**Standard-size digital servo for model cars and boats**

**Who and why**
- Hobby drivers steer 1:10 cars and boats with it. They want more strength and less wear than a kit servo gives.
- Middle price: cost matters, but strength and feel sell it.
- 30,000 a year.

**Performance**
- 12.5 kg cm (1.23 N m) at stall and 500°/s unloaded, both at 6 V.
- Holds 2 kg on a 20 mm arm continuously.
- Takes the side load of a 20 mm arm at stall.
- 120° of commanded travel for pulses of 900 to 2,100 µs. It must not destroy itself if driven past that.
- Survives being held stalled, as when a wheel jams against a kerb.

**Fit**
- Tray opening 20.5 × 41 mm, with a relief 10 mm wide and 5 mm deep at one end for the lead.
- Room: 31 mm below the tray's top face, 20 mm above it, 60 mm end to end above it.
- Four standard rubber mounts, 4.5 mm seats at 48.5 × 10 mm.
- Output shaft on the centreline, 10.1 mm from the middle of the mounts toward the lead.
- Standard 25-tooth arm spline, 5.94 mm across, with an M3 arm screw.
- 300 mm three-core lead with a JR plug, contacts at 2.54 mm.

**Supply**
- 4.8 to 6 V from the receiver, peaks up to 4.5 A.

**Other limits**
- Mass: 65 g at most, with lead.
- Splashes, mud and vibration. No formal ingress rating is needed.
- An owner can replace stripped gears with a screwdriver and no soldering.

**Maker**
- A small-drive firm with its own machining, gear cutting, moulding and assembly, and regular suppliers for castings, sintered parts, stampings, extrusions, heat treatment, plating, rubber, electronics and bought components.

The designer's answer:

## What the steering arm asks for

Stall torque of 1.23 N m on a 20 mm arm is 1.23 / 0.02, or about 61 N, sideways on the spline. The holding load is 2 × 9.81 × 0.02 = 0.39 N m, about a third of stall.

Torque times speed sets the motor. At half speed the output gives 1.23 × 8.7 / 4 = 2.7 W. If old grease leaves a gear efficiency of 0.64, the motor must give 4.2 W. A 17 × 18 mm coreless motor with 22,000 rpm and 8.3 mN m at stall only just does this: resistance in the lead and bridge leaves 7.6 mN m, or 0.0076 × 2,300 / 4 = 4.4 W.

The speed then fixes the reduction: 22,000 × 0.97 / 254 = 84 rpm, or 504°/s.

## Fitting 254:1 into a 20 mm wide body

| Choice | Options | Result |
|---|---|---|
| Meshes | three | 6.3:1 each; a 13-tooth pinion of module 0.4 needs an 82-tooth wheel, 33 mm across. Too wide |
| | **four** | largest gear 17.0 mm across |
| Shafts | one per gear, in a row | 9 + 9 + 9 + 10.8 = 37.8 mm from motor to output. Too long |
| | **folded onto two pins** | 19.8 mm |
| Motor | lying flat | needs a crown or bevel stage |
| | **upright** | spur gears throughout |
| Position sensor | magnetic | no wear, but needs a magnet and a sensor chip |
| | **potentiometer** | simple and cheap; its contact wears |

Gears 1 and 3 share the middle pin. Gear 2 turns above the motor. Its wheel is a cup over a small tower, which covers the motor pinion and carries the short pin.

| Mesh | Teeth | Module | Face |
|---|---|---|---|
| Motor to gear 1 | 10:50 | 0.3 | 1.2 mm |
| Gear 1 to gear 2 | 11:49 | 0.3 | 1.5 mm |
| Gear 2 to gear 3 | 13:47 | 0.3 | 2.2 mm |
| Gear 3 to output | 13:41 | 0.4 | 4 mm |

## Teeth that outlive a jammed wheel

Fresh grease is the strength case. At an efficiency of 0.76 the stall torque is 0.0076 × 254 × 0.76, or about 1.46 N m. The last mesh then carries 1.46 / 0.0082 = 178 N tangentially. With a form factor of 0.3, tooth bending is 178 / (4 × 0.4 × 0.3) = 370 MPa. Nylon teeth would break, so the heavily loaded gears are case-hardened steel.

The first mesh carries only 0.0076 / 0.0015 = 5 N. Bending is 5 / (1.2 × 0.3 × 0.3) = 46 MPa, against a fatigue strength of about 140 MPa, so a brass motor pinion and an aluminium first wheel are enough, and the light wheel helps quick reversals. Wheel 2 is 42CrMo4. Wheel 3 is hardened with the pinions, because 80 N on its 2.2 mm face gives an estimated flank pressure of 1,600 MPa, still to be tested.

Each steel pinion's teeth are turned down to a stub, which presses into a toothed bore in its wheel. The teeth carry the torque, so the press only has to hold the two together.

## Holding the output shaft above gear 1

The lower bearing cannot sit in the deck. Gear 1 passes 3.1 mm from the output axis, and a 10 mm bearing needs 5 mm. So the bearing goes into the output gear's hub, above gear 1's wheel, and its inner ring sits on a hollow post. The upper bearing sits in the cover, 9.5 mm higher.

Both are 6 × 10 × 3 mm. The tooth force is 150 / cos 20° = 160 N. If the arm pushes the same way, the upper one takes 61 × 14.7 / 9.5 + 160 × 2.8 / 9.5 = 142 N; if it pushes the opposite way, the lower one takes 61 × 5.2 / 9.5 + 160 × 6.7 / 9.5 = 146 N. In fresh grease these rise by 19%, to about 174 N at most. The static rating is 218 N.

The potentiometer's 3 mm shaft runs up through the post's 3.2 mm bore into a flatted socket in the output gear. A 2 mm spring pin meets two cover lugs 95° each side of centre, inside the potentiometer's 220°. At stall it presses on them with up to 1.46 / 0.00605 = 241 N.

## A metal waist between two mouldings

Holding costs about 0.95 A, or 0.95² × 1.85 = 1.7 W in the winding; full stall costs 16 W. A nylon middle would trap that heat, so the motor stands in an aluminium cradle bored 0.1 mm larger than itself. The cradle has the same section all the way up, which suits an extrusion.

The covers are glass-filled nylon. Four dowels on the gear cover push into sockets of the deck, so both ends of each gear pin line up.

| Pieces | Material | Process and what it asks |
|---|---|---|
| Gear cover, deck, bottom cover | PA6-GF30 | injection moulding; draft, walls near 1.2 mm |
| Middle case | aluminium 6063-T6 | extruded, sawn, milled at both ends, anodised; constant section |
| Motor pinion | brass C360 | turned, reamed, hobbed |
| Wheels 1 and 2 | aluminium 7075-T6; 42CrMo4 | turned, broached, hobbed |
| Pinions, wheel 3, output gear | 16MnCr5 | turned, hobbed, case-hardened; a groove at the spline takes the broach's run-out |
| Gear pins | 100Cr6 | cut, hardened, ground |
| Bushes | brass C360 | turned, knurled, reamed |
| Case gaskets; grommet | silicone; NBR | compression moulding |
| Label; foam pad | PET; foam | die cutting |
| Board | FR4 | etched, reflowed |

At 30,000 a year the moulds pay for themselves. Sintered gears are possible at this volume, but hobbing holds fine teeth with 0.03 mm of backlash per mesh and needs no press tool for each gear.

Motor, potentiometer, bearings, spring pin, O-rings, screws, lead and plug are bought.

## Keeping water out and wires whole

A silicone gasket at each end of the middle case is squeezed from 1.0 to 0.8 mm. O-rings seal the shaft and the four long screws. The two top screws have a sealing coat under their heads. A flanged grommet grips the lead, its bores 0.15 mm under the cores. A pull test must show that this spares the solder; the model has no glue there yet.

The board lies beside the motor. Two motor wires and three potentiometer wires have enough slack to tip it out. No wire crosses a moving joint. The controller ends any pulse over 4 A, and after 2 s of stall it holds the current to 1 A.

## Building and opening it

1. Press the wheels onto their pinions, the brass pinion onto the motor, and the stop pin and lower bearing into the output gear.
2. Fit the deck bush and potentiometer to the deck. Slide gear 1 in sideways, press the short pin in, screw the motor on, and slip the middle pin through gear 1.
3. Lower the deck into the case. Add gear 2, the output gear and gear 3, with grease.
4. Put the bushes, shaft O-ring and upper bearing into the cover. Fit the gasket and cover, and drive the two top screws.
5. From below, solder and lay in the board. Seat the grommet, then fit the bottom cover and four long screws.

The top screws keep the gearbox shut while the board is serviced. Undoing all six screws frees the gear cover.

A middle pin pressed into the deck would lock gear 1 in. So the deck bush is reamed 0.01 mm wider than the pin, which stands on the cradle's wall and is kept down by the cover. Once gear 3, the output gear and gear 2 are lifted off, the pin draws out by hand. Gear 1 then lifts 0.6 mm, over a motor screw's head, and rolls out sideways past the motor pinion.

## Check against the brief

| Target | Verdict |
|---|---|
| 1.23 N m at 6 V | Met by calculation in fresh grease: 1.46. Not shown in old: 1.23 has no margin and a warm winding lowers it, so the motor needs more torque; to be tested |
| 500°/s | Not shown: 504°/s by calculation, on an assumed 3% loss; to be tested, and a faster motor fitted if it falls short |
| 2 kg on a 20 mm arm, continuous | 0.39 N m; heating to be tested |
| Arm side load | Bearings met: 174 N at most against 218 N; post to be tested |
| 120° for 900 to 2,100 µs; safe beyond it | Met in layout: stops 190° apart; pulse scaling and stop impact to be tested |
| Held stall | To be tested |
| Tray opening | Met: 20 × 40.4 mm at most; grommet 8.2 mm wide, 3 mm out |
| Room below, above, end to end | Met: 27.4 of 31, 16.9 of 20 and 54 of 60 mm |
| Mounts, shaft position, spline, arm screw | Met: 4.5 mm seats at 48.5 × 10 mm; 10.1 mm; 25 teeth, 5.94 mm; M3 |
| Lead and plug | Met: three cores, about 305 mm from case to plug tip; JR, 2.54 mm |
| 4.8 to 6 V, 4.5 A peak | 2.95 A at stall, limit 4 A; to be tested. At 4.8 V torque falls to about 1 N m |
| 65 g | Not shown: 56 g planned; a sum of the pieces gives about 59 g, and the lead adds 4 g. The board's components and the grease have still to be added |
| Splashes, mud, vibration | To be tested |
| Gears replaceable with a screwdriver | Met for gears 1, 2, 3 and the output, each replaced as a pressed-up unit; missed for the motor pinion, which is bonded to its shaft |
| Middle price | Not costed |
| Stronger, less wear than a kit servo | Not shown; both must be run side by side |

Before release, the motor's wires need a plug, so that motor and pinion are changed together without soldering. The model has no plug on these wires. The plug's cost, room in the case and resistance, which lowers a stall torque that has no margin in old grease, have still to be worked out.

Still open:

- The output has an estimated 1° of free play, from four meshes and the pin clearances. The middle pin, loose at both ends, lets the last mesh shift by about 0.022 mm; 0.022 / 8.2 is 0.15° of it. The buyer has yet to say whether that feels tight enough.
- The nylon post may give about 0.04 mm at stall and tip the shaft slightly. That comes from putting the bearing above gear 1's wheel; if the teeth then bear on one edge, the post needs a steel sleeve.
- The pinions' bores are reamed before hardening and not finished after it, so distortion there goes straight into fit and wear. Honing after hardening has to be added.

design.py (build123d, millimetres) builds the pieces and their assembly, and ends with product, the parts list, where each made piece names the folder of its shop programs. Its other words: bodies: what moves as one, the first standing still; joins: how the copies of a body hold; joints: a tree, each at 0 in the pose drawn; couples: gears, screws, belts and cables; cables: drawn only; order: each copy with the way it comes from, and how far; show: about six seconds of the product at work; yearly: how many are made in a year; spec: the ratings, loads, sizes and flows of such a product; drives: what moves each axis; tools: tool points with their payload. Part 1 of 2:

FILE: design.py
"""Standard-size digital servo, 12.5 kg cm at 6 V: coreless motor, four spur meshes, potentiometer feedback."""
from collections import namedtuple
from math import acos, cos, pi, radians, sin, tan

from build123d import *


# ---------------------------------------------------------------- body
body_w, body_l, corner_r = 20, 40.2, 1.3
bottom_h, case_h = 4.5, 19
joint_z = bottom_h + case_h  # top of the middle case: every gearbox level is measured from here
wall, draft_angle, inside_r, lead_in = 1.2, 1, 0.4, 0.3
foot_h, foot_inset, head_notch_r = 1.4, 0.9, 2.1  # the chamfered foot, notched for the screw heads
screw_x, screw_y = 7.7, 17.8  # the four long screws
tie_x, tie_y = 7.9, 3.5  # the two top screws
corners = [(sx * screw_x, sy * screw_y) for sx in (1, -1) for sy in (1, -1)]
ties = [(tie_x, tie_y), (-tie_x, tie_y)]

# ---------------------------------------------------------------- gear train, 254:1
# Teeth, pins and thrust faces run in lithium-complex grease with MoS2, NLGI 1, 0.3 g in all
Gear = namedtuple("Gear", "module teeth shift backlash", defaults=(0.015,))
pressure_angle = 20
motor_gear, wheel_1 = Gear(0.3, 10, 0.4), Gear(0.3, 50, -0.4)
pinion_1, wheel_2 = Gear(0.3, 11, 0.4), Gear(0.3, 49, -0.4)
pinion_2, wheel_3 = Gear(0.3, 13, 0.3), Gear(0.3, 47, -0.3)
pinion_3, output_gear = Gear(0.4, 13, 0.3), Gear(0.4, 41, -0.3)


def tip_d(gear):
    return gear.module * (gear.teeth + 2 + 2 * gear.shift)


def root_d(gear):
    return tip_d(gear) - 4.5 * gear.module


def centres(a, b):
    return a.module * (a.teeth + b.teeth) / 2


output_y = body_l / 2 - 10
middle_y = output_y - centres(pinion_3, output_gear)
motor_y = middle_y - centres(motor_gear, wheel_1)

# A pinion's teeth are turned down to a stub, which is pressed into its wheel's toothed bore
Stub = namedtuple("Stub", "d length pilot")
stub_1, stub_2, stub_3 = Stub(3.6, 1.3, 2.8), Stub(4.1, 1.5, 3.4), Stub(5.4, 2.5, 4.5)
stub_press, stub_mouth = 0.03, 0.1  # the bore's grip, and how much wider its countersink is than the stub
pinion_1_l, pinion_2_l, pinion_3_l = 4, 6, 7.2
wheel_1_b, wheel_2_b, wheel_3_b, output_b = 1.2, 1.5, 2.2, 4
cup_d, cup_bore, cup_h, cup_web, cup_chamfer = 9.6, 8, 4.8, 1.4, 0.3  # wheel 2 is a cup over the deck's tower
motor_pinion_l, motor_pinion_z, motor_pinion_mouth = 2, 0.3, 0.15
# The short pin is pressed into the deck; the middle pin slides in the deck bush, so that gear 1 can be changed.
# Both tops slide into the cover's bushes. With the teeth, that leaves 1 deg of play at the output.
gear_bore, pin_d, middle_pin_l, short_pin_l = 2, 1.98, 15.2, 10.3
deck_bush_bore, short_pin_seat = pin_d + 0.01, pin_d - 0.02  # a sliding fit in brass, and a press in nylon
bush_d, bush_l, bush_chamfer, bush_press = 4, 2, 0.2, 0.04  # knurled, so that they bite into the nylon
end_play = 0.1  # at each thrust face; with all of it taken up, gears that overlap stay 0.3 apart

# Levels in the gearbox
deck_t = 1.4
pinion_1_z = bush_l - deck_t + end_play
pinion_3_z = pinion_1_z + pinion_1_l + end_play
cover_bush_z = pinion_3_z + pinion_3_l + end_play
pinion_2_z = cover_bush_z - end_play - pinion_2_l
wheel_1_z = pinion_1_z + stub_1.length - wheel_1_b
wheel_2_z = pinion_2_z + stub_2.length - cup_h
wheel_3_z = pinion_3_z + pinion_3_l - stub_3.length
short_pin_z, output_z = 3.5, 2.6

# ---------------------------------------------------------------- output shaft
Bearing = namedtuple("Bearing", "bore d b inner_d shield_d")
bearing = Bearing(6, 10, 3, 7, 7.3)
upper_bearing_z = cover_bush_z
upper_seat_d, lower_seat_d = bearing.d - 0.05, bearing.d - 0.01  # light presses, in nylon and in steel
journal_d, post_top_d = bearing.bore - 0.01, bearing.bore + 0.02  # a ground sliding fit, and a push fit on nylon
output_l, hub_d, hub_h = 18.2, 12.2, 2.3  # the hub carries the lower bearing below the teeth
gear_top = hub_h + output_b
spline_teeth, spline_d, spline_root_d, spline_l, spline_chamfer = 25, 5.94, 5.3, 4, 0.45  # standard 25T servo spline
chip_groove_d, chip_groove_w = 5.2, 0.5  # the broach runs out into it
neck_d, neck_l, neck_r = 6.6, upper_bearing_z - output_z, 0.5
arm_screw_d, arm_pitch, arm_thread_l, arm_hole_l, arm_mouth_d = 3, 0.5, 5, 6.2, 3.2  # M3 for the arm's screw
relief_d, relief_h = 8.5, 1.2  # clears the lower bearing's inner ring
socket_w, socket_l, socket_h, socket_mouth_d = 2.32, 3.05, 3.2, 3.6  # grips the potentiometer's slit flats without play
socket_pilot_d, socket_pilot_h = 2.3, 5.7  # the pilot goes on, with room for twice the broach's chips
stop_pin_d, stop_pin_bore, stop_pin_l, stop_pin_r, stop_hole_h = 2, 1.2, 5, 6.05, 2.4
travel, stop_angle = 60, 95  # each way: commanded, and to the lugs

# ---------------------------------------------------------------- gear cover
roof_h, front_h, back_h = 14.9, 11.9, 13.1  # the roof, and its height at the two ends
front_ridge_y, back_ridge_y, edge_r, blend_r = -1.9, 13.2, 0.35, 0.3
pad_w, pad_h, pad_back_y, pad_front_y, pad_nose = 17.3, 15.1, 0.3, -15.6, 30
label_w, label_l, label_r, label_y, label_t, label_recess = 16, 12.8, 0.7, -8.1, 0.1, 0.15
boss_d, boss_top_d, boss_h, boss_chamfer_h, shaft_hole_d = 14, 11.8, 16.9, 0.7, 6.3
tie_notch_w, tie_seat_z = 3.2, 14
tie_hole_d, tie_way_d = 1.7, 1.95  # the screw's way, at its seat and at the rim
pillar_x, pillar_t, pillar_pitch = 7.7, 1, 3.2  # a pillar on each side of it
ear_span, ear_w, ear_t, ear_z, ear_r = 54, 17.8, 2.5, 3.9, 1.8
mount_x, mount_y, mount_d, mount_slot = 5, 24.25, 4.5, 2.7  # standard servo mounting, 48.5 x 10
gusset_w, gusset_l, gusset_h, gusset_nose, gusset_r = 1.6, 3.7, 1.95, 0.35, 0.2
seal_cord, seal_room_d, seal_room_h = 1, 7.6, 1.2  # O-ring 6 x 1
lug_x, lug_l, lug_gap = 4, 3.6, 0.25  # the stop lugs, and their gap over the output gear
pilot_d, pilot_end_d, pilot_z = 1.8, 1.6, 10  # cored with draft for the long screws, 1.7 where they grip
dowel_r, dowel_taper, dowel_press = 1.95, 0.01, 0.02  # their bosses are dowels, a push fit in the deck's sockets

# ---------------------------------------------------------------- case joints
# Each outline is a radius about the four long screws.
spigot_r, rebate_r, room_r, groove_r = 1, 1.1, 1.15, 1.75
spigot_relief = 0.05  # more at each end, where the nylon swells most
seam = 0.1  # the gear cover stands on six pads of the deck and clamps it; its rim stays this far off the case, on the gasket
gasket_r, gasket_w, gasket_h, groove_h = 1.42, 0.5, 1, 0.8
top_groove_h = groove_h - seam
case_wall, cradle_wall, cradle_stock, cradle_gap = 1.3, 1.2, 0.5, 11
port_r, tie_rib_r = 2.1, 1.7
tie_thread_d, tie_pitch, tie_thread_l, tie_hole_l = 1.6, 0.35, 3.6, 4.6
lip_t, bottom_rebate_h = 0.8, 0.8
screw_hole_d, screw_seal_cord, screw_seal_d, screw_seal_h = 2.15, 0.5, 2.8, 0.6

# ---------------------------------------------------------------- deck, motor and potentiometer
rim_t, rim_h, lane_gap = 0.9, 2.4, 0.3
tower_d, tower_h, tower_room_h = 7.2, 3.8, 2.7
post_d, post_bore, rib_t, rib_h = 9, 3.2, 1.6, 2.2
motor_d, motor_l, motor_cap_d, motor_cap_l = 17, 18, 15.5, 0.5
motor_nose_d, motor_nose_l, motor_shaft_d, motor_screw_x, motor_hole_h = 5, 0.8, 1.5, 5.5, 2.5
motor_tag_x, motor_tag_l = 4.2, 1.9
knurl_ribs, knurl_d, knurl_w = 8, 1.55, 0.06  # narrow ribs on the shaft cut into the pinion, and hardly stretch it
cradle_d = motor_d + 0.1
pot_w, pot_l, pot_h, pot_ear_t, pot_screw_x = 9.4, 11, 4.5, 0.8, 6.45
pot_collar_d, pot_collar_h, pot_tag_y, pot_tag_l, pot_tag_pitch = 4.4, 0.8, -4.5, 2, 2.5
pot_shaft_d, pot_flats, pot_slit = 3, 2.4, 0.5

# ---------------------------------------------------------------- board and lead
board_w, board_l, board_t, board_y, board_corner = 15.6, 18.4, 1, 8.4, 1.7
board_z = bottom_h + bottom_rebate_h - board_t
lead_pad_y, lead_pad_pitch = 6.4, 2  # wire pads, from the middle of the board
pot_pad_x, pot_pad_pitch, motor_pad_x, motor_pad_y = 5, 1.4, 2.1, -6.4
foam_w, foam_l, foam_r, foam_t, foam_y, foam_z = 9, 4, 0.5, 3, 7.4, 2.2  # under the board's middle, squeezed by 30%
board_play = 0.25  # over the bottom cover's ribs, so that the board can't hold the cover off its gasket
core_d, core_pitch, lead_z = 1.25, 1.3, 6.3
notch_w, notch_h, flange_t, flange, snout_l = 6, 3.5, 0.8, 1.1, 3
grommet_squeeze, lead_grip = 0.4, 0.15  # 15% of the rubber each way, and its bore's grip on the cores
plug_w, plug_l, plug_t, plug_pitch = 7.9, 14, 2.7, 2.54  # JR receiver plug, 2.54 pitch
plug_x, plug_y = 10, -56
lead_bends = [(15, 76, 15), (15, 41, 50), (21, -12, 44)]  # centre and radius of its three quarter turns

Screw = namedtuple("Screw", "d length head_d head_h")
# Each head puts 20 MPa on its nylon seat: 125 N on 6.4 mm2, and 60 N on 3 mm2
long_screw, top_screw = Screw(2, 30, 4, 1.2), Screw(1.6, 18, 2.6, 0.9)
motor_screw, pot_screw = Screw(1.6, 3, 3.2, 1.3), Screw(1.7, 4, 3.2, 1.4)
long_thread_l, top_thread_l = 9, 6  # the long screws' O-rings seal on the plain shanks

UP = (Align.CENTER, Align.CENTER, Align.MIN)
DOWN = (Align.CENTER, Align.CENTER, Align.MAX)
ABOVE, BELOW = [0, 0, 1], [0, 0, -1]
slope = tan(radians(draft_angle))


# ================================================================ shared sketches
def polar(r, angle):
    return r * cos(angle), r * sin(angle)


def half_tooth(gear, r):
    """Half the angle that an involute tooth takes up at radius r."""
    alpha, pitch_r = radians(pressure_angle), gear.module * gear.teeth / 2
    thickness = gear.module * (pi / 2 + 2 * gear.shift * tan(alpha)) - gear.backlash
    here = acos(min(1, pitch_r * cos(alpha) / r))
    return thickness / (2 * pitch_r) + tan(alpha) - alpha - tan(here) + here


def toothed(gear, z=0, tip=None, root=None):
    """The outline of a gear, with a tooth on +x."""
    tip_r, root_r = (tip or tip_d(gear)) / 2, (root or root_d(gear)) / 2
    base_r = gear.module * gear.teeth / 2 * cos(radians(pressure_angle))
    foot_r = base_r if base_r > root_r + 0.03 else root_r
    radii, pitch = (foot_r, (foot_r + tip_r) / 2, tip_r), 2 * pi / gear.teeth
    foot = half_tooth(gear, foot_r)
    edges = []
    for k in range(gear.teeth):
        rise, fall = ([polar(r, k * pitch + side * half_tooth(gear, r)) for r in radii] for side in (-1, 1))
        crest = (rise[2], polar(tip_r, k * pitch), fall[2])
        floor = [polar(root_r, k * pitch + a) for a in (foot, pitch / 2, pitch - foot)]
        edges += [Edge.make_three_point_arc(*arc) for arc in (rise, crest, fall, floor)]
        if foot_r > root_r:
            edges += [Edge.make_line(polar(root_r, k * pitch - foot), rise[0]), Edge.make_line(floor[0], fall[0])]
    with BuildSketch(Plane.XY.offset(z)) as outline:
        make_face(edges)
    return outline.sketch


def toothed_bore(pinion, stub, z=0):
    """The broached bore that grips a pinion's stub, on its tips and flanks."""
    return toothed(pinion._replace(backlash=pinion.backlash + stub_press / 2), z, stub.d - stub_press, stub.pilot)


def spline_section(z=0):
    """Straight-sided teeth with narrow lands at tip and root."""
    pitch = 2 * pi / spline_teeth
    tooth = ((spline_root_d, -0.42), (spline_d, -0.08), (spline_d, 0.08), (spline_root_d, 0.42))
    with BuildSketch(Plane.XY.offset(z)) as section:
        Polygon(*[polar(d / 2, (k + share) * pitch) for k in range(spline_teeth) for d, share in tooth], align=None)
    return section.sketch


def socket_section(z=0):
    with BuildSketch(Plane.XY.offset(z)) as section:
        Circle(socket_l / 2)
        Rectangle(socket_l, socket_w, mode=Mode.INTERSECT)
    return section.sketch


def round_the_screws(r, z=0):
    with BuildSketch(Plane.XY.offset(z)) as outline:
        RectangleRounded(2 * (screw_x + r), 2 * (screw_y + r), r)
    return outline.sketch


def spigot(z=0):
    """The outline of what enters the middle case: the deck, and the bottom cover's lip."""
    with BuildSketch(Plane.XY.offset(z)) as outline:
        RectangleRounded(2 * (screw_x + spigot_r), 2 * (screw_y + spigot_r - spigot_relief), spigot_r)
    return outline.sketch


def roof_line(drop=0):
    """The gear cover seen from the side."""
    end = body_l / 2
    with BuildSketch(Plane.YZ) as side:
        Polygon((-end, -1), (end, -1), (end, back_h - drop), (back_ridge_y, roof_h - drop),
                (front_ridge_y, roof_h - drop), (-end, front_h - drop), align=None)
    return side.sketch


def half_section(*points):
    """(radius, height) points of a turned piece."""
    with BuildSketch(Plane.XZ) as section:
        Polygon(*points, align=None)
    return section.sketch


def sleeve(d, bore, length, chamfer_l):
    """Half section of a ring with its outer edges broken."""
    r = d / 2
    return half_section((bore / 2, 0), (r - chamfer_l, 0), (r, chamfer_l), (r, length - chamfer_l),
                        (r - chamfer_l, length), (bore / 2, length))


def case_section(bore=cradle_d):
    """The extrusion: a motor cradle that opens to the end wall, and a room for the electrics."""
    inner_x, inner_y = body_w / 2 - case_wall, body_l / 2 - case_wall
    with BuildSketch() as room:
        with Locations((0, (motor_y + inner_y) / 2)):
            Rectangle(2 * inner_x, inner_y - motor_y)
        with Locations((0, motor_y)):
            Circle(cradle_d / 2 + cradle_wall, mode=Mode.SUBTRACT)
        with Locations(*[(x + (1 if x > 0 else -1), y) for x, y in ties]):
            SlotCenterToCenter(2, 2 * tie_rib_r, mode=Mode.SUBTRACT)
        with Locations(*corners):
            Circle(port_r, mode=Mode.SUBTRACT)
        fillet([v for v in room.vertices() if abs(v.X) > inner_x - 0.01 and v.Y < tie_y + 3], 0.5)
    with BuildSketch() as section:
        RectangleRounded(body_w, body_l, corner_r)
        add(room.sketch, mode=Mode.SUBTRACT)
        with Locations((0, motor_y)):
            Circle(bore / 2, mode=Mode.SUBTRACT)
        with Locations((0, -screw_y)):
            Rectangle(2 * screw_x, 2 * (inner_y - screw_y), mode=Mode.SUBTRACT)
        with Locations((0, -screw_y + 1.5)):
            Rectangle(cradle_gap, 3, mode=Mode.SUBTRACT)
        with Locations(*corners):
            Circle(rebate_r, mode=Mode.SUBTRACT)
        for side in (1, -1):  # the screw ports at the lead end open to the room
            with Locations(Location((side * (screw_x - 1), screw_y - 1), side * 45)):
                Rectangle(2.4, 1.4, mode=Mode.SUBTRACT)
    return section.sketch


# ================================================================ housing
def cover_skin():
    """The outside of the gear cover, solid."""
    end = body_l / 2
    with BuildPart() as pad:
        with BuildSketch(Plane.YZ):
            Polygon((pad_front_y - 4 * tan(radians(pad_nose)), pad_h - 4), (pad_back_y, pad_h - 4),
                    (pad_back_y, pad_h), (pad_front_y, pad_h), align=None)
        extrude(amount=body_w / 2, both=True)
        with BuildSketch(Plane.XZ.offset(-pad_back_y)):
            with Locations((0, pad_h - 2)):
                Trapezoid(pad_w + 8 * tan(radians(2)), 4, 88)
        extrude(amount=end, mode=Mode.INTERSECT)
        fillet([e for e in pad.edges() if e.center().Z > pad_h - 3], edge_r)
    with BuildPart() as ears:
        with BuildSketch(Plane.XY.offset(ear_z)) as plan:
            RectangleRounded(ear_w, ear_span, ear_r)
            with GridLocations(2 * mount_x, 2 * mount_y, 2, 2):
                Circle(mount_d / 2, mode=Mode.SUBTRACT)
            with GridLocations(2 * mount_x, ear_span, 2, 2):
                Rectangle(mount_slot, 4, mode=Mode.SUBTRACT)
            fillet([v for v in plan.vertices() if abs(abs(abs(v.X) - mount_x) - mount_slot / 2) < 0.01], 0.35)
        extrude(amount=ear_t)
        draft(ears.faces().filter_by(lambda f: abs(f.normal_at().Z) < 0.1), Plane.XY.offset(ear_z), draft_angle)
        fillet(ears.edges().group_by(Axis.Z)[-1], 0.2)
    top = ear_z + ear_t
    with BuildPart() as gusset:
        with BuildSketch(Plane.YZ):
            Polygon((end - 0.5, top - 0.5), (end + gusset_l, top - 0.5), (end + gusset_l, top + gusset_nose),
                    (end - 0.5, top + gusset_h), align=None)
        extrude(amount=gusset_w / 2, both=True)
        fillet([e for e in gusset.edges() if e.center().Y > end and e.center().Z > top - 0.4], gusset_r)
        mirror(about=Plane.XZ)
    with BuildPart() as ear_blend:  # where the ears meet the end walls
        root = end - top * slope
        with BuildSketch(Plane.YZ):
            with Locations((root, top)):
                Rectangle(2 * blend_r, 2 * blend_r)
            with Locations((root + blend_r, top + blend_r)):
                Circle(blend_r, mode=Mode.SUBTRACT)
        extrude(amount=ear_w / 2 - 0.25, both=True)
        mirror(about=Plane.XZ)
    with BuildPart() as boss:
        revolve(half_section((0, back_h - 0.5), (boss_d / 2 + 0.06, back_h - 0.5), (boss_d / 2, boss_h - boss_chamfer_h),
                             (boss_top_d / 2, boss_h), (0, boss_h)), Axis.Z)
        fillet([e for e in boss.edges().filter_by(GeomType.CIRCLE) if e.center().Z > roof_h], edge_r)
    with BuildPart() as skin:
        with BuildSketch(Plane.XY.offset(seam)):
            RectangleRounded(body_w, body_l, corner_r)
        extrude(amount=pad_h, taper=draft_angle)
        extrude(roof_line(), amount=body_w, both=True, mode=Mode.INTERSECT)
        fillet([e for e in skin.edges() if e.center().Z > front_h - 1 and abs(e.center().X) + abs(e.center().Y) > 9.5
                and (abs(e.center().X) > 5 or abs(e.center().Y) > end - 1)], edge_r)
        for raised in (boss.part.moved(Location((0, output_y, 0), (0, 0, 90))), pad.part):  # both blend into the roof
            add(raised)
            fillet(skin.edges(Select.NEW), blend_r)
        add([ears.part, ear_blend.part, gusset.part])
        with BuildSketch(Plane.YZ):  # under the ears the wall is drafted toward the rim
            Polygon((-end + 0.05, seam), (end - 0.05, seam), (end + 0.1, ear_z), (-end - 0.1, ear_z), align=None)
        extrude(amount=ear_w / 2 - 0.25, both=True)
    return skin.part


def cover_room():
    """The room inside the gear cover, with the bosses that hang into it."""
    ceiling = roof_h - wall
    lug_y = stop_pin_r * cos(radians(stop_angle)) - stop_pin_d / 2
    with BuildPart() as under_pad:
        with BuildSketch(Plane.YZ):
            Polygon((pad_front_y - 1.6, ceiling - 4), (pad_back_y, ceiling - 4), (pad_back_y, ceiling),
                    (pad_front_y + 0.7, ceiling), align=None)
        extrude(amount=pad_w / 2 - wall, both=True)
        draft(under_pad.faces().filter_by(Axis.X), Plane.XY.offset(ceiling), 2)
    with BuildPart() as room:
        extrude(round_the_screws(room_r), amount=roof_h, taper=draft_angle)
        extrude(roof_line(wall), amount=body_w, both=True, mode=Mode.INTERSECT)
        fillet([e for e in room.edges() if e.center().Z > front_h - 2 and (abs(e.center().X) > 5 or abs(e.center().Y) > screw_y)], inside_r)
        add(under_pad.part)
        with Locations(*corners):  # bosses for the long screws
            Cone(dowel_r, dowel_r + dowel_taper * ceiling, ceiling, align=UP, mode=Mode.SUBTRACT)
        with BuildSketch():  # two pillars take each top screw's pull down to the deck
            with Locations((0, tie_y)):
                with GridLocations(2 * (pillar_x + 1), pillar_pitch, 2, 2):
                    Rectangle(2, pillar_t)
        extrude(amount=ceiling, taper=-0.5, mode=Mode.SUBTRACT)
        with Locations(*[(x, y, tie_seat_z - wall) for x, y in ties]):
            Cylinder(tie_notch_w / 2 + 0.9, 2, align=UP, mode=Mode.SUBTRACT)
        boss_z = cover_bush_z + 0.2
        for y, d in ((output_y, bearing.d), (middle_y, bush_d), (motor_y, bush_d)):
            with Locations((0, y, boss_z)):
                Cone(d / 2 + wall, d / 2 + wall + 2 * slope, 2, align=UP, mode=Mode.SUBTRACT)
        lug_z = output_z + gear_top + lug_gap
        with BuildSketch(Plane.XY.offset(lug_z)):  # the two stop lugs fill the corners between the bearing and wheel 3
            with Locations((0, output_y + lug_y - lug_l / 2)):
                Rectangle(body_w - wall, lug_l)
                Rectangle(2 * lug_x, lug_l, mode=Mode.SUBTRACT)
            with Locations((0, output_y)):
                Circle(bearing.d / 2 + 0.35, mode=Mode.SUBTRACT)
            with Locations((0, middle_y)):
                Circle(tip_d(wheel_3) / 2 + 0.35, mode=Mode.SUBTRACT)
        extrude(amount=ceiling - lug_z, taper=-0.5, mode=Mode.SUBTRACT)
        # seats of the bearing, the shaft seal and the two bushes
        seat_r, top = upper_seat_d / 2, upper_bearing_z + bearing.b
        revolve(half_section((0, upper_bearing_z), (seat_r + 0.3, upper_bearing_z), (seat_r, upper_bearing_z + 0.5), (seat_r, top),
                             (seat_r - 0.6, top), (seat_r - 0.6, top + 0.1), (seal_room_d / 2 + 0.2, top + 0.1),
                             (seal_room_d / 2, top + 0.3), (seal_room_d / 2, top + seal_room_h), (0, top + seal_room_h)
                             ).moved(Pos(0, output_y)), Axis((0, output_y, 0), (0, 0, 1)))
        bush_r = (bush_d - bush_press) / 2
        with Locations((0, middle_y), (0, motor_y)):
            with Locations((0, 0, cover_bush_z)):
                Cylinder(bush_r, bush_l, align=UP)
            with Locations((0, 0, boss_z - 0.1)):
                Cone(bush_r + 0.4, bush_r - 0.1, 0.5, align=UP)
        with Locations(*corners):
            Cone(pilot_d / 2, pilot_end_d / 2, pilot_z, align=UP)
            Cone(screw_hole_d / 2 + dowel_taper * rim_h, screw_hole_d / 2, rim_h, align=UP)
            with Locations((0, 0, rim_h)):
                Cone(screw_hole_d / 2, pilot_end_d / 2, lead_in, align=UP)
        with Locations(*ties):  # the top screws' ways flute the side walls
            Cone(tie_way_d / 2, tie_hole_d / 2, tie_seat_z, align=UP)
    return room.part


def make_gear_cover():
    skin, room = cover_skin(), cover_room()
    with BuildPart() as cover:
        add(skin)
        add(room, mode=Mode.SUBTRACT)
        with Locations((0, output_y, upper_bearing_z)):
            Cylinder(shaft_hole_d / 2, boss_h, align=UP, mode=Mode.SUBTRACT)
        with BuildSketch(Plane.XY.offset(tie_seat_z)):
            with Locations(*[(x + (2 if x > 0 else -2), y) for x, y in ties]):
                SlotCenterToCenter(4, tie_notch_w)
        extrude(amount=2, mode=Mode.SUBTRACT)
        with BuildSketch(Plane.XY.offset(pad_h)):
            with Locations((0, label_y)):
                RectangleRounded(label_w + 0.4, label_l + 0.4, label_r + 0.2)
        extrude(amount=-label_recess, mode=Mode.SUBTRACT)
    return cover.part


def make_middle_case():
    with BuildPart() as case:
        extrude(case_section(), amount=case_h)
        extrude(round_the_screws(rebate_r, case_h - deck_t), amount=deck_t, mode=Mode.SUBTRACT)  # takes the deck
        extrude(round_the_screws(groove_r, case_h - top_groove_h), amount=top_groove_h, mode=Mode.SUBTRACT)  # takes the gasket
        extrude(round_the_screws(rebate_r), amount=bottom_rebate_h, mode=Mode.SUBTRACT)  # takes the board and the lip
        with Locations(*[(x, y, case_h - deck_t) for x, y in ties]):
            Cylinder(tie_thread_d / 2, tie_thread_l, align=DOWN, mode=Mode.SUBTRACT)
            Cylinder((tie_thread_d - tie_pitch) / 2, tie_hole_l, align=DOWN, mode=Mode.SUBTRACT)
        with Locations((0, body_l / 2, 0)):  # notch for the grommet
            Box(notch_w, 4, notch_h, align=UP, mode=Mode.SUBTRACT)
    return case.part


def make_bottom_cover():
    lip_h = bottom_rebate_h - 0.1
    inner_x, inner_y = screw_x + spigot_r - lip_t, screw_y + spigot_r - spigot_relief - lip_t
    with BuildPart() as room:
        with BuildSketch(Plane.XY.offset(wall)):
            Rectangle(2 * (inner_x - 0.05), 2 * (inner_y - 0.05))
        extrude(amount=bottom_h, taper=-draft_angle)
        with Locations(*[(x, y, wall) for x, y in corners]):
            Cylinder(head_notch_r + 0.9, bottom_h - groove_h - wall, align=UP, mode=Mode.SUBTRACT)
        fillet(room.edges().group_by(Axis.Z)[0], inside_r)
        with Locations((0, foam_y, foam_z)):  # a step for the foam pad
            Box(foam_w + 1, foam_l + 1, foam_z, align=DOWN, mode=Mode.SUBTRACT)
        with BuildSketch(Plane.XY.offset(wall)):  # four ribs keep the board from dropping
            with Locations((0, board_y - 0.5)):
                with GridLocations(2 * inner_x, 11, 2, 2):
                    Rectangle(2, 0.9)
        extrude(amount=board_z - board_play - wall, taper=0.5, mode=Mode.SUBTRACT)
    with BuildPart() as lip:  # inside the gasket
        extrude(spigot(bottom_h - groove_h), amount=groove_h + lip_h)
        chamfer(lip.edges().group_by(Axis.Z)[-1], lead_in)
        with Locations(*corners):
            Box(3.4, 3.4, 2 * bottom_h, align=UP, mode=Mode.SUBTRACT)
    with BuildPart() as cover:
        with BuildSketch(Plane.XY.offset(bottom_h).reverse()):
            RectangleRounded(body_w, body_l, corner_r)
        extrude(amount=bottom_h, taper=draft_angle)
        for plane, size in ((Plane.XZ, body_w), (Plane.YZ, body_l)):  # the chamfered foot
            foot, flare = size / 2 - foot_inset - 0.05, 4 * foot_inset
            with BuildSketch(plane):
                Polygon((-foot, 0), (foot, 0), (foot + flare, 4 * foot_h), (-foot - flare, 4 * foot_h), align=None)
            extrude(amount=body_l, both=True, mode=Mode.INTERSECT)
        with BuildSketch():  # a notch for each screw head
            with GridLocations(2 * (screw_x + 2), 2 * (screw_y + 2), 2, 2):
                RectangleRounded(4 + 2 * head_notch_r, 4 + 2 * head_notch_r, head_notch_r)
        extrude(amount=foot_h, mode=Mode.SUBTRACT)
        extrude(round_the_screws(groove_r, bottom_h - groove_h), amount=groove_h, mode=Mode.SUBTRACT)
        add(lip.part)
        add(room.part, mode=Mode.SUBTRACT)
        with BuildSketch(Plane.XY.offset(bottom_h)):  # it gives way to the motor and the grommet
            with Locations((0, motor_y)):
                Rectangle(body_w, 8)
            Rectangle(notch_w + 2 * flange + 0.4, body_l)
        extrude(amount=lip_h, mode=Mode.SUBTRACT)
        with Locations(*[(x, y, foot_h) for x, y in corners]):
            Cylinder(screw_hole_d / 2, bottom_h, align=UP, mode=Mode.SUBTRACT)
            Cylinder(screw_seal_d / 2, screw_seal_h, align=UP, mode=Mode.SUBTRACT)
    return cover.part


def tower_r(z):
    """The tower's room, and the column that goes on above it, taper as one cone."""
    return motor_nose_d / 2 + 0.03 - 0.05 * z


def make_gear_deck():
    """Carries the motor, the potentiometer, both gear pins and the lower bearing; the motor, in its cradle, locates it in the case."""
    lane = tip_d(wheel_1) / 2 + lane_gap  # gear 1 slides in sideways, under the tower's column
    shoulder_z, column_h, bush_boss_h = output_z - end_play, pinion_2_z - end_play, bush_l - deck_t - 0.2
    post_h, socket_r = output_z + bearing.b, dowel_r - dowel_press
    with BuildPart() as deck:
        extrude(spigot(), amount=-deck_t)
        chamfer(deck.edges().group_by(Axis.Z)[0], lead_in)
        with BuildSketch():  # the rim, with a socket for the cover's dowel at each corner
            add(spigot())
            Rectangle(2 * (screw_x + spigot_r - rim_t), 2 * (screw_y + spigot_r - rim_t), mode=Mode.SUBTRACT)
            with Locations(*corners):
                Circle(dowel_r + wall)
            add(spigot(), mode=Mode.INTERSECT)
        extrude(amount=rim_h)
        chamfer([e for e in deck.edges().group_by(Axis.Z)[-1] if abs(e.center().X) > screw_x + 0.5 or abs(e.center().Y) > screw_y + 0.5], lead_in)
        with Locations((0, motor_y)):
            Cone(tower_d / 2, tower_d / 2 - tower_h * slope, tower_h, align=UP)
        with Locations((0, output_y)):  # the post for the lower bearing, and the potentiometer's bosses
            Cone(post_d / 2, post_d / 2 - rib_h * slope, rib_h, align=UP)
            Cylinder(bearing.inner_d / 2, shoulder_z, align=UP)
            Cylinder(post_top_d / 2, post_h, align=UP)
            with GridLocations(2 * pot_screw_x, 0, 2, 1):
                Cone(1.85, 1.85 - rib_h * slope, rib_h, align=UP)
        chamfer(deck.edges().group_by(Axis.Z)[-1], lead_in)
        with BuildSketch():  # ribs brace the post, to the sides, the corners and the end
            with Locations((0, output_y)):
                Rectangle(2 * (screw_x + 0.5), 2 * rib_t)
                with PolarLocations(0, 3, 45, 135):
                    Rectangle(screw_x + 0.5, rib_t, align=(Align.MIN, Align.CENTER))
        extrude(amount=rib_h, taper=0.5)
        with BuildSketch(Plane.YZ):
            with Locations((middle_y, 0)):
                Trapezoid(2 * lane + 12 * slope, 6, 90 - draft_angle, rotation=180, align=(Align.CENTER, Align.MAX))
        extrude(amount=body_w, both=True, mode=Mode.SUBTRACT)
        with Locations((0, middle_y)):
            Cylinder(bush_d / 2 + wall, bush_boss_h, align=UP)
        with BuildSketch():  # pads for the cover's pillars
            with Locations((0, tie_y)):
                with GridLocations(2 * pillar_x, 0, 2, 1):
                    Rectangle(3, pillar_pitch + pillar_t + 0.4)
            add(spigot(), mode=Mode.INTERSECT)
        extrude(amount=seam)
        with Locations(*[(x, y, seam) for x, y in corners]):
            Cone(socket_r, socket_r + dowel_taper * rim_h, rim_h, align=UP, mode=Mode.SUBTRACT)
        with Locations(*[(x, y, rim_h) for x, y in corners]):
            Cone(socket_r - 0.1, socket_r + lead_in, lead_in + 0.1, align=DOWN, mode=Mode.SUBTRACT)
        with Locations((0, motor_y)):
            Cone(tower_r(0), tower_r(tower_room_h), tower_room_h, align=UP, mode=Mode.SUBTRACT)
            Cylinder(tower_r(0), deck_t, align=DOWN, mode=Mode.SUBTRACT)
        with Locations((0, motor_y, tower_room_h)):
            Cone(tower_r(tower_room_h), tower_r(column_h), column_h - tower_room_h, align=UP)
        with Locations((0, output_y, -deck_t)):
            Cone(post_bore / 2 + 0.1, post_bore / 2, deck_t + post_h, align=UP, mode=Mode.SUBTRACT)
            Cylinder(pot_collar_d / 2 + 0.03, pot_collar_h + 0.1, align=UP, mode=Mode.SUBTRACT)
            with GridLocations(2 * pot_screw_x, 0, 2, 1):
                Cylinder(0.4 * pot_screw.d, deck_t + rib_h, align=UP, mode=Mode.SUBTRACT)
        for y, d, floor, mouth in ((middle_y, bush_d - bush_press, -deck_t, bush_boss_h), (motor_y, short_pin_seat, short_pin_z, column_h)):
            with Locations((0, y, floor)):
                Cylinder(d / 2, mouth - floor, align=UP, mode=Mode.SUBTRACT)
            with Locations((0, y, mouth)):
                Cone(d / 2 - 0.1, d / 2 + lead_in, lead_in + 0.1, align=DOWN, mode=Mode.SUBTRACT)
        with BuildSketch(Plane.XY.offset(-deck_t)):
            with Locations((motor_screw_x, motor_y), (-motor_screw_x, motor_y)):
                Circle(0.9)
            with GridLocations(2 * (screw_x + 1), 2 * (screw_y + 1), 2, 2):
                RectangleRounded(2 + 2 * room_r, 2 + 2 * room_r, room_r)
            with Locations(*[(x + (1 if x > 0 else -1), y) for x, y in ties]):
                SlotCenterToCenter(2, tie_way_d)
        extrude(amount=deck_t + rim_h, mode=Mode.SUBTRACT)
    return deck.part


def make_gasket():
    """Drawn free; the groove squeezes its height by a fifth."""
    with BuildPart() as gasket:
        extrude(round_the_screws(gasket_r + gasket_w / 2, -gasket_h / 2), amount=gasket_h)
        extrude(round_the_screws(gasket_r - gasket_w / 2, -gasket_h / 2), amount=gasket_h, mode=Mode.SUBTRACT)
        fillet(gasket.edges().filter_by(Axis.Z, reverse=True), 0.2)
    return gasket.part


def lead_section(plane):
    with BuildSketch(plane) as section:
        with GridLocations(core_pitch, 0, 3, 1):
            Circle((core_d - lead_grip) / 2)
        Rectangle(2 * core_pitch, core_d / 2)
    return section.sketch


def make_grommet():
    """Its origin is on the lead's axis, in the outer face of the case."""
    below = lead_z - bottom_h
    base = (Align.CENTER, Align.MIN)
    with BuildPart() as grommet:
        with BuildSketch(Plane.XZ):
            with Locations((0, -below)):
                Rectangle(notch_w + grommet_squeeze, notch_h + grommet_squeeze, align=base)
        extrude(amount=case_wall)
        with BuildSketch(Plane.XZ.offset(case_wall), Plane.XZ.offset(-flange_t)) as flanges:
            with Locations((0, -below)):
                Rectangle(notch_w + 2 * flange, notch_h + flange, align=base)
            fillet(flanges.vertices().group_by(Axis.Y)[-1], 0.8)
        extrude(amount=flange_t)
        for y, w, h in ((flange_t, notch_w, 3.2), (snout_l, notch_w - 0.5, 2.8)):
            with BuildSketch(Plane.XZ.offset(-y)):
                RectangleRounded(w, h, 0.8)
        loft()
        extrude(lead_section(Plane.XZ), amount=snout_l + 1, both=True, mode=Mode.SUBTRACT)
    return grommet.part


def make_label():
    with BuildPart() as label:
        with BuildSketch():
            RectangleRounded(label_w, label_l, label_r)
        extrude(amount=label_t)
    return label.part


def make_foam_pad():
    """Drawn free; it presses the board up into its rebate."""
    with BuildPart() as pad:
        with BuildSketch():
            RectangleRounded(foam_w, foam_l, foam_r)
        extrude(amount=foam_t)
    return pad.part


def make_board():
    with BuildPart() as board:
        with BuildSketch() as outline:
            Rectangle(board_w, board_l)
            chamfer(outline.vertices().group_by(Axis.Y)[-1], board_corner)  # passes the long screws
        extrude(amount=board_t)
    return board.part


# ================================================================ gears
def pinion(gear, stub, length):
    """Stub down, from z = 0."""
    r = stub.d / 2
    with BuildPart() as part:
        extrude(toothed(gear), amount=length)
        revolve(half_section((gear_bore / 2, 0), (r - lead_in, 0), (r, lead_in), (r, stub.length), (tip_d(gear), stub.length),
                             (tip_d(gear), length), (gear_bore / 2, length)), Axis.Z, mode=Mode.INTERSECT)
    return part.part


def make_pinion_1():
    return pinion(pinion_1, stub_1, pinion_1_l)


def make_pinion_2():
    return pinion(pinion_2, stub_2, pinion_2_l)


def make_pinion_3():
    return pinion(pinion_3, stub_3, pinion_3_l)


def countersink(d, z):
    """The cone of a 90 degree lead-in, d across at the level z."""
    return half_section((0, z - d / 2), (d / 2, z), (0, z))


def flat_wheel(gear, width, pinion, stub):
    """The pinion enters from above."""
    with BuildPart() as wheel:
        extrude(toothed(gear), amount=width)
        revolve(countersink(stub.d + stub_mouth, width), Axis.Z, mode=Mode.SUBTRACT)
        extrude(toothed_bore(pinion, stub), amount=width, mode=Mode.SUBTRACT)
    return wheel.part


def make_wheel_1():
    return flat_wheel(wheel_1, wheel_1_b, pinion_1, stub_1)


def make_wheel_2():
    with BuildPart() as wheel:
        extrude(toothed(wheel_2), amount=wheel_2_b)
        Cylinder(cup_d / 2, cup_h, align=UP)
        chamfer(wheel.edges().group_by(Axis.Z)[-1], cup_chamfer)
        Cylinder(cup_bore / 2, cup_h - cup_web, align=UP, mode=Mode.SUBTRACT)
        revolve(countersink(stub_2.d + stub_mouth, cup_h), Axis.Z, mode=Mode.SUBTRACT)
        extrude(toothed_bore(pinion_2, stub_2), amount=cup_h, mode=Mode.SUBTRACT)
    return wheel.part


def make_wheel_3():
    return flat_wheel(wheel_3, wheel_3_b, pinion_3, stub_3)


def make_motor_pinion():
    with BuildPart() as part:
        extrude(toothed(motor_gear), amount=motor_pinion_l)
        Cylinder(motor_shaft_d / 2, motor_pinion_l, align=UP, mode=Mode.SUBTRACT)
        Cone(motor_shaft_d / 2 + motor_pinion_mouth, motor_shaft_d / 2, motor_pinion_mouth, align=UP, mode=Mode.SUBTRACT)
    return part.part


def make_output_gear():
    """From the hub's underside up; the stop pin's hole lies on +x."""
    journal_r, spline_r, foot = journal_d / 2, spline_d / 2, output_l - spline_l
    seat_r, floor = lower_seat_d / 2, bearing.b + relief_h
    with BuildPart() as gear:
        extrude(spline_section(foot), amount=spline_l)
        revolve(half_section((0, 0), (spline_r + 1, 0), (spline_r + 1, output_l - spline_chamfer - 1),
                             (spline_r - spline_chamfer, output_l), (0, output_l)), Axis.Z, mode=Mode.INTERSECT)
        land = foot - chip_groove_w  # the bearing's journal goes on as the seal's land
        revolve(half_section((0, gear_top), (neck_d / 2, gear_top), (neck_d / 2, neck_l), (journal_r, neck_l), (journal_r, land),
                             (chip_groove_d / 2, land), (chip_groove_d / 2, foot), (0, foot)), Axis.Z)
        extrude(toothed(output_gear, hub_h), amount=output_b)
        fillet([e for e in gear.edges().filter_by(GeomType.CIRCLE) if abs(e.radius - neck_d / 2) < 0.01 and e.arc_center.Z < neck_l - 1], neck_r)
        Cylinder(hub_d / 2, hub_h, align=UP)
        revolve(half_section((0, 0), (seat_r + lead_in, 0), (seat_r, lead_in), (seat_r, bearing.b),
                             (relief_d / 2, bearing.b), (relief_d / 2, floor), (0, floor)), Axis.Z, mode=Mode.SUBTRACT)
        with Locations((0, 0, floor)):
            Cylinder(socket_pilot_d / 2, socket_pilot_h, align=UP, mode=Mode.SUBTRACT)
            Cone(socket_mouth_d / 2, 0, socket_mouth_d / 2, align=UP, mode=Mode.SUBTRACT)
        extrude(socket_section(floor), amount=socket_h, mode=Mode.SUBTRACT)
        with Locations((0, 0, output_l)):
            Cylinder(arm_screw_d / 2, arm_thread_l, align=DOWN, mode=Mode.SUBTRACT)
            Cylinder((arm_screw_d - arm_pitch) / 2, arm_hole_l, align=DOWN, mode=Mode.SUBTRACT)
        revolve(countersink(arm_mouth_d, output_l), Axis.Z, mode=Mode.SUBTRACT)
        with Locations((stop_pin_r, 0, gear_top)):
            Cylinder(stop_pin_d / 2, stop_hole_h, align=DOWN, mode=Mode.SUBTRACT)
    return gear.part


def turned(section):
    with BuildPart() as part:
        revolve(section, Axis.Z)
    return part.part


def make_middle_pin():
    return turned(sleeve(pin_d, 0, middle_pin_l, lead_in))


def make_short_pin():
    return turned(sleeve(pin_d, 0, short_pin_l, lead_in))


def make_bush():
    return turned(sleeve(bush_d, gear_bore, bush_l, bush_chamfer))


def make_deck_bush():
    return turned(sleeve(bush_d, deck_bush_bore, bush_l, bush_chamfer))


# ================================================================ bought parts
def make_stop_pin():
    return turned(sleeve(stop_pin_d, stop_pin_bore, stop_pin_l, 0.2))


def make_inner_ring():
    return turned(sleeve(bearing.inner_d, bearing.bore, bearing.b, 0.05))


def make_outer_ring():
    return turned(sleeve(bearing.d, bearing.shield_d, bearing.b, 0.15))


def make_o_ring(bore, cord):
    with BuildPart() as ring:
        Torus((bore + cord) / 2, cord / 2)
    return ring.part


def make_screw(size):
    """A pan head with a cross recess; the shank points to -z."""
    with BuildPart() as screw:
        Cylinder(size.head_d / 2, size.head_h, align=UP)
        fillet(screw.edges().group_by(Axis.Z)[-1], 0.55 * size.head_h)
        Cylinder(size.d / 2, size.length, align=DOWN)
        chamfer(screw.edges().group_by(Axis.Z)[0], 0.2)
        for plane in (Plane.XZ, Plane.YZ):
            with BuildSketch(plane):
                with Locations((0, size.head_h)):
                    Trapezoid(0.62 * size.head_d, 0.75 * size.head_h, 52, rotation=180, align=(Align.CENTER, Align.MIN))
            extrude(amount=0.075 * size.head_d, both=True, mode=Mode.SUBTRACT)
    return screw.part


def make_motor():
    """Its origin is the middle of its mounting face."""
    with BuildPart() as motor:
        Cylinder(motor_d / 2, motor_l - motor_cap_l, align=DOWN)
        chamfer(motor.edges().filter_by(GeomType.CIRCLE), 0.3)
        Cylinder(motor_cap_d / 2, motor_l, align=DOWN)
        Cylinder(motor_nose_d / 2, motor_nose_l, align=UP)
        with Locations((motor_tag_x, 0, -motor_l), (-motor_tag_x, 0, -motor_l)):
            Box(1.4, 0.3, motor_tag_l, align=DOWN)
        with Locations((0, 0, motor_nose_l)):
            Cylinder(motor_shaft_d / 2 + 0.03, motor_l - 2, align=DOWN, mode=Mode.SUBTRACT)
        with GridLocations(2 * motor_screw_x, 0, 2, 1):
            Cylinder(motor_screw.d / 2, motor_hole_h, align=DOWN, mode=Mode.SUBTRACT)
    return motor.part


def make_rotor():
    with BuildPart() as rotor:
        with Locations((0, 0, deck_t + motor_pinion_z + motor_pinion_l)):
            Cylinder(motor_shaft_d / 2, motor_l, align=DOWN)
        with BuildSketch(Plane.XY.offset(deck_t + motor_pinion_z)):  # the straight knurl
            with PolarLocations(motor_shaft_d / 2, knurl_ribs):
                Rectangle(motor_shaft_d / 2, knurl_w)
            Circle(knurl_d / 2, mode=Mode.INTERSECT)
        extrude(amount=motor_pinion_l - lead_in)
    return rotor.part


def make_potentiometer():
    """Its origin is the middle of its mounting face."""
    with BuildPart() as pot:
        with BuildSketch():
            RectangleRounded(pot_w, pot_l, 1)
        extrude(amount=-pot_h)
        with BuildSketch():
            SlotCenterToCenter(2 * pot_screw_x, 3.4)
            with GridLocations(2 * pot_screw_x, 0, 2, 1):
                Circle(pot_screw.d / 2 + 0.1, mode=Mode.SUBTRACT)
        extrude(amount=-pot_ear_t)
        Cylinder(pot_collar_d / 2, pot_collar_h, align=UP)
        with Locations((0, pot_tag_y, -pot_h)):
            with GridLocations(pot_tag_pitch, 0, 3, 1):
                Box(0.9, 0.3, pot_tag_l, align=DOWN)
        with Locations((0, 0, pot_collar_h)):
            Cylinder(pot_shaft_d / 2 + 0.03, pot_h, align=DOWN, mode=Mode.SUBTRACT)
    return pot.part


def make_pot_shaft():
    top = deck_t + output_z + bearing.b + relief_h + socket_h - 0.3
    with BuildPart() as shaft:
        with Locations((0, 0, top)):
            Cylinder(pot_shaft_d / 2, top + pot_h - pot_collar_h - 0.05, align=DOWN)
            chamfer(shaft.edges().group_by(Axis.Z)[-1], lead_in)
            Box(pot_shaft_d, pot_slit, socket_h + 2, align=DOWN, mode=Mode.SUBTRACT)
        flat, foot = pot_flats / 2, top - socket_h - 0.2
        with BuildSketch(Plane.YZ):  # two flats, each with its lead-in
            Polygon((flat, foot), (pot_shaft_d, foot), (pot_shaft_d, top), (flat - lead_in, top), (flat, top - 2 * lead_in), align=None)
            mirror(about=Plane.YZ)
        extrude(amount=pot_shaft_d, both=True, mode=Mode.SUBTRACT)
    return shaft.part


def make_plug():
    """The lead enters at y = 0; two bevels key it in the receiver."""
    with BuildPart() as plug:
        with BuildSketch(Plane.XZ) as section:
            Rectangle(plug_w, plug_t, align=(Align.CENTER, Align.MIN))
            chamfer(section.vertices().group_by(Axis.Y)[-1], 0.6)
            with Locations((0, plug_t / 2)):
                with GridLocations(plug_pitch, 0, 3, 1):
                    Rectangle(1.6, 1.6, mode=Mode.SUBTRACT)
        extrude(amount=plug_l)
        with Locations((0, -plug_l / 2, plug_t)):  # windows for the contacts' latches
            with GridLocations(plug_pitch, 0, 3, 1):
                Box(1.2, 3, 1, align=DOWN, mode=Mode.SUBTRACT)
    return plug.part


def make_contact():
    with BuildPart() as contact:
        with BuildSketch(Plane.XZ.offset(2)):
            Rectangle(1.6, 1.6)
            Rectangle(0.7, 0.7, mode=Mode.SUBTRACT)
        extrude(amount=plug_l - 2.5)
    return contact.part


# ================================================================ assembly
def meshed(angle, gear, other, toward):
    """The angle at which the other gear's teeth fall into this one's; it lies in the direction toward."""
    return toward + 180 + 180 / other.teeth - (angle - toward) * gear.teeth / other.teeth


def on_axis(y, level, angle=0, flip=False):
    return Location((0, y, joint_z + level), (0, 0, angle)) * Rot(180 * flip, 0, 0)

output_angle = 90
angle_3 = meshed(output_angle, output_gear, pinion_3, -90)
angle_2 = meshed(angle_3, wheel_3, pinion_2, -90)
angle_1 = meshed(angle_2, wheel_2, pinion_1, 90)
motor_angle = meshed(angle_1, wheel_1, motor_gear, -90)

if __name__ == "__main__":
    bush, gasket, contact = make_bush(), make_gasket(), make_contact()
    screw_seal = make_o_ring(long_screw.d, screw_seal_cord)
    long_one, top_one, motor_one, pot_one = (make_screw(s) for s in (long_screw, top_screw, motor_screw, pot_screw))
    assembly = Compound(children=[
        Location((0, 0, 0)) * make_bottom_cover(),  # Bottom cover-1
        Location((0, 0, bottom_h)) * make_middle_case(),  # Middle case-1
        on_axis(0, 0) * make_gear_deck(),  # Gear deck-1
        on_axis(0, 0) * make_gear_cover(),  # Gear cover-1
        on_axis(label_y, pad_h - label_recess) * make_label(),  # Label-1
        on_axis(0, seam - groove_h / 2) * gasket,  # Gasket-1
        Location((0, 0, bottom_h - groove_h / 2)) * gasket,  # Gasket-2
        on_axis(motor_y, -deck_t) * make_motor(),  # Motor-1
        on_axis(motor_y, -deck_t, motor_angle) * make_rotor(),  # Motor rotor-1
        on_axis(motor_y, motor_pinion_z, motor_angle) * make_motor_pinion(),  # Motor pinion-1
        on_axis(middle_y, wheel_1_z, angle_1) * make_wheel_1(),  # First wheel-1
        on_axis(middle_y, pinion_1_z, angle_1) * make_pinion_1(),  # First pinion-1
        on_axis(motor_y, wheel_2_z, angle_2) * make_wheel_2(),  # Second wheel-1
        on_axis(motor_y, pinion_2_z, angle_2) * make_pinion_2(),  # Second pinion-1
        on_axis(middle_y, wheel_3_z + wheel_3_b, angle_3, flip=True) * make_wheel_3(),  # Third wheel-1
        on_axis(middle_y, pinion_3_z + pinion_3_l, angle_3, flip=True) * make_pinion_3(),  # Third pinion-1
        on_axis(output_y, output_z, output_angle) * make_output_gear(),  # Output gear-1
        on_axis(output_y + stop_pin_r, output_z + gear_top - stop_hole_h) * make_stop_pin(),  # Stop pin-1
        on_axis(middle_y, -deck_t) * make_middle_pin(),  # Middle pin-1
        on_axis(motor_y, short_pin_z) * make_short_pin(),  # Short pin-1
        on_axis(middle_y, -deck_t) * make_deck_bush(),  # Deck bush-1
        on_axis(middle_y, cover_bush_z) * bush,  # Bush-1
        on_axis(motor_y, cover_bush_z) * bush,  # Bush-2
        on_axis(output_y, upper_bearing_z) * make_inner_ring(),  # Upper bearing inner ring-1
        on_axis(output_y, upper_bearing_z) * make_outer_ring(),  # Upper bearing outer ring-1
        on_axis(output_y, output_z) * make_inner_ring(),  # Lower bearing inner ring-1
        on_axis(output_y, output_z) * make_outer_ring(),  # Lower bearing outer ring-1
        on_axis(output_y, upper_bearing_z + bearing.b + seal_room_h - seal_cord / 2) * make_o_ring(bearing.bore, seal_cord),  # Shaft O-ring-1
        on_axis(output_y, -deck_t) * make_potentiometer(),  # Potentiometer-1
        on_axis(output_y, -deck_t, output_angle) * make_pot_shaft(),  # Potentiometer shaft-1
        Location((0, board_y, board_z)) * make_board(),  # Board-1
        Location((0, foam_y, foam_z)) * make_foam_pad(),  # Foam pad-1
        Location((0, body_l / 2, lead_z)) * make_grommet(),  # Grommet-1
        Location((plug_x, plug_y, 0), (0, 0, -90)) * make_plug(),  # Plug-1
        *[Location((plug_x, plug_y + k * plug_pitch, plug_t / 2), (0, 0, -90)) * contact for k in (-1, 0, 1)],  # Plug contact
        *[Location((x, y, foot_h), (180, 0, 0)) * long_one for x, y in corners],  # Long screw
        *[Location((x, y, foot_h + screw_seal_h / 2)) * screw_seal for x, y in corners],  # Screw O-ring
        *[Location((x, y, joint_z + tie_seat_z), (0, 0, 20)) * top_one for x, y in ties],  # Top screw
        *[Location((s * motor_screw_x, motor_y, joint_z)) * motor_one for s in (1, -1)],  # Motor screw
        *[Location((s * pot_screw_x, output_y, joint_z - deck_t - pot_ear_t), (180, 0, 0)) * pot_one for s in (1, -1)],  # Potentiometer screw
    ])


# ================================================================ wiring
def lead_core(k, finish):
    """One core of the flat lead, from its pad on the board to its contact in the plug; k counts across the lead."""
    x, floor, ahead = k * core_pitch, core_d / 2, [0, 1, 0]
    way = [([k * lead_pad_pitch, board_y + lead_pad_y, board_z + board_t + floor], [0, 1, 0.1]),
           ([x, body_l / 2 - case_wall - flange_t, lead_z], ahead), ([x, body_l / 2 + snout_l, lead_z], ahead),
           ([0.9 * x, 32, 4.9 - 0.55 * k], [0, 1, -0.02]), ([0.95 * x, 38.5, 4.9 - 0.35 * k], [0, 1, -0.06]),
           ([x, 47, 3.7], [0, 1, -0.13]), ([x, 64, 1.7], [0, 1, -0.12]), ([x, lead_bends[0][1], floor], ahead)]
    for turn, (cx, cy, r) in enumerate(lead_bends):
        for angle in (135 - 90 * turn, 90 - 90 * turn):
            u, v = polar(1, radians(angle))
            way.append(([cx + (r - x) * u, cy + (r - x) * v, floor], [v, -u, 0]))
    way += [([plug_x - inside, plug_y + k * plug_pitch, plug_t / 2], [-1, 0, 0]) for inside in (0, 2)]
    return {"d": core_d, "finish": finish, "through": [["case", at, to] for at, to in way]}


def motor_wire(s, finish):
    """It lies in a bow in the bottom cover, so that the board can be tipped out with the wires on."""
    d, pad_y = 0.9, board_y + motor_pad_y
    low = joint_z - deck_t - motor_l - motor_tag_l + d / 2
    way = [([s * motor_tag_x, motor_y + 0.15, low], [s, 1, 0]), ([s * (motor_tag_x + 2), motor_y + 4.5, low - 0.4], [0, 1, 0]),
           ([s * (motor_pad_x + 1.5), pad_y - 2.5, low - 0.2], [-s, 1, 0.2]), ([s * motor_pad_x, pad_y, board_z - d / 2], [-0.3 * s, 1, 0.8])]
    return {"d": d, "finish": finish, "through": [["case", at, to] for at, to in way]}


def pot_wire(k, finish):
    """Its loop lets the board be lifted out with the wires on."""
    tag_z, top, r = joint_z - deck_t - pot_h - pot_tag_l, board_z + board_t, 2.5
    tag_x, tag_y, pad_x, pad_y = k * pot_tag_pitch, output_y + pot_tag_y, pot_pad_x + k * pot_pad_pitch, board_y + lead_pad_y
    way = [([tag_x, tag_y, tag_z], [0, -1, -1]), ([tag_x, tag_y - 1.5, tag_z - 3.5], BELOW), ([tag_x + 0.5, tag_y + 1, top + 4.2], [0.4, 1, 0]),
           ([(tag_x + pad_x) / 2 + 0.5, tag_y + 4, top + 4.4], [0.6, 1, 0]), ([pad_x, pad_y - r, top + r + 1], [0.1, 1, -0.4]), ([pad_x, pad_y, top], BELOW)]
    return {"d": 0.7, "finish": finish, "through": [["case", at, to] for at, to in way]}


def thread(male, d, pitch, start, end):
    return {"male": male, "d": d, "pitch": pitch, "from": start, "to": end}


def hinge(name, moves, y, **more):
    return {"name": name, "type": "hinge", "on": "case", "moves": moves, "at": [0, y, joint_z + output_z], "axis": [0, 0, 1], **more}


def copies(name, count):
    return [f"{name}-{k + 1}" for k in range(count)]


def put(names, way, distance):
    return {"put": names, "from": way, "travel": distance}


spline_top = joint_z + output_z + output_l
nylon = {"material": "PA6-GF30", "finish": "#26262b plastic"}
gear_steel = {"material": "alloy steel 42CrMo4", "finish": "steel"}
hard_steel = {"material": "case-hardening steel 16MnCr5", "finish": "steel"}
brass = {"material": "brass C360", "finish": "brass"}
motor_name = "coreless DC motor 1718, 6 V 3.2 A stall, 22000 rpm, 8.3 mNm, knurled shaft"
pot_name = "servo potentiometer 5k, 220 deg"
plug_name = "JR servo plug, 3 pins at 2.54, 3 A"
bearing_name = "ball bearing MR106ZZ 6x10x3"

product = {
    "name": "Digital RC servo, standard size, 12.5 kg cm",
    "yearly": 30000,
    "pieces": {
        "Bottom cover": {"folder": "bottom_cover", **nylon},
        "Middle case": {"folder": "middle_case", "material": "aluminium 6063-T6", "finish": "#2f78dc anodised aluminium",
                        "threads": [thread(False, tie_thread_d, tie_pitch, [x, y, case_h - deck_t], [x, y, case_h - deck_t - tie_thread_l]) for x, y in ties]},
        "Gear deck": {"folder": "gear_deck", **nylon},
        "Gear cover": {"folder": "gear_cover", **nylon},
        "Label": {"folder": "label", "material": "PET", "finish": "#1c1c1e plastic"},
        "Gasket": {"folder": "gasket", "material": "silicone", "finish": "#d8481c rubber"},
        "Grommet": {"folder": "grommet", "material": "rubber NBR", "finish": "black rubber"},
        "Foam pad": {"folder": "foam_pad", "material": "foam", "finish": "black foam"},
        "Board": {"folder": "board", "material": "FR4", "finish": "green plastic"},
        "Motor pinion": {"folder": "motor_pinion", **brass},
        "First wheel": {"folder": "first_wheel", "material": "aluminium 7075-T6", "finish": "aluminium"},
        "First pinion": {"folder": "first_pinion", **hard_steel},
        "Second wheel": {"folder": "second_wheel", **gear_steel},
        "Second pinion": {"folder": "second_pinion", **hard_steel},
        "Third wheel": {"folder": "third_wheel", **hard_steel},
        "Third pinion": {"folder": "third_pinion", **hard_steel},
        "Output gear": {"folder": "output_gear", **hard_steel, "finish": "#74777c nickel"},
        "Middle pin": {"folder": "middle_pin", "material": "bearing steel 100Cr6", "finish": "steel"},
        "Short pin": {"folder": "short_pin", "material": "bearing steel 100Cr6", "finish": "steel"},
        "Bush": {"folder": "bush", **brass},
        "Deck bush": {"folder": "deck_bush", **brass},
        # The rotor is only the shaft; the winding's mass is counted with the can
        "Motor": {"bought": motor_name, "material": "steel", "finish": "zinc steel", "grams": 15,
                  "threads": [thread(False, motor_screw.d, 0.35, [s * motor_screw_x, 0, 0], [s * motor_screw_x, 0, -motor_hole_h]) for s in (1, -1)]},
        "Motor rotor": {"bought": motor_name, "material": "steel", "finish": "steel", "grams": 0.27},
        "Potentiometer": {"bought": pot_name, "material": "PBT-GF30", "finish": "black plastic", "grams": 1},
        "Potentiometer shaft": {"bought": pot_name, "material": "acetal (POM)", "finish": "black plastic", "grams": 0.2},
        # Balls, cage and shields are counted with the outer rings
        "Upper bearing inner ring": {"bought": bearing_name, "material": "steel", "finish": "steel", "grams": 0.25},
        "Upper bearing outer ring": {"bought": bearing_name, "material": "steel", "finish": "steel", "grams": 0.45},
        "Lower bearing inner ring": {"bought": bearing_name, "material": "steel", "finish": "steel", "grams": 0.25},
        "Lower bearing outer ring": {"bought": bearing_name, "material": "steel", "finish": "steel", "grams": 0.45},
        "Stop pin": {"bought": "spring pin ISO 8752 2x5", "material": "spring steel", "finish": "steel", "grams": 0.07},
        "Shaft O-ring": {"bought": "ORING 6x1"},
        "Screw O-ring": {"bought": "ORING 2x0.5"},
        "Long screw": {"bought": "thread-forming case screw 2x30, pan head, cross recess", "material": "steel", "finish": "nickel", "grams": 0.8,
                       "threads": [thread(True, long_screw.d, -0.64, [0, 0, long_thread_l - long_screw.length], [0, 0, -long_screw.length])]},
        "Top screw": {"bought": "precision screw M1.6x18, part threaded, locking patch, small pan head with a sealing coat under it, cross recess", "material": "steel", "finish": "nickel", "grams": 0.28,
                      "threads": [thread(True, top_screw.d, tie_pitch, [0, 0, top_thread_l - top_screw.length], [0, 0, -top_screw.length])]},
        "Motor screw": {"bought": "ISO7045 M1.6x3"},
        "Potentiometer screw": {"bought": "TAPPING 1.7x4"},
        "Plug": {"bought": plug_name, "material": "PA6", "finish": "black plastic", "grams": 0.25},
        "Plug contact": {"bought": plug_name, "material": "phosphor bronze", "finish": "gold", "grams": 0.06},
    },
    "bodies": {
        "case": ["Middle case-1"],
        "output shaft": ["Output gear-1", "Stop pin-1", "Upper bearing inner ring-1", "Lower bearing outer ring-1", "Potentiometer shaft-1"],
        "third gear": ["Third wheel-1", "Third pinion-1"],
        "second gear": ["Second wheel-1", "Second pinion-1"],
        "first gear": ["First wheel-1", "First pinion-1"],
        "rotor": ["Motor rotor-1", "Motor pinion-1"],
    },
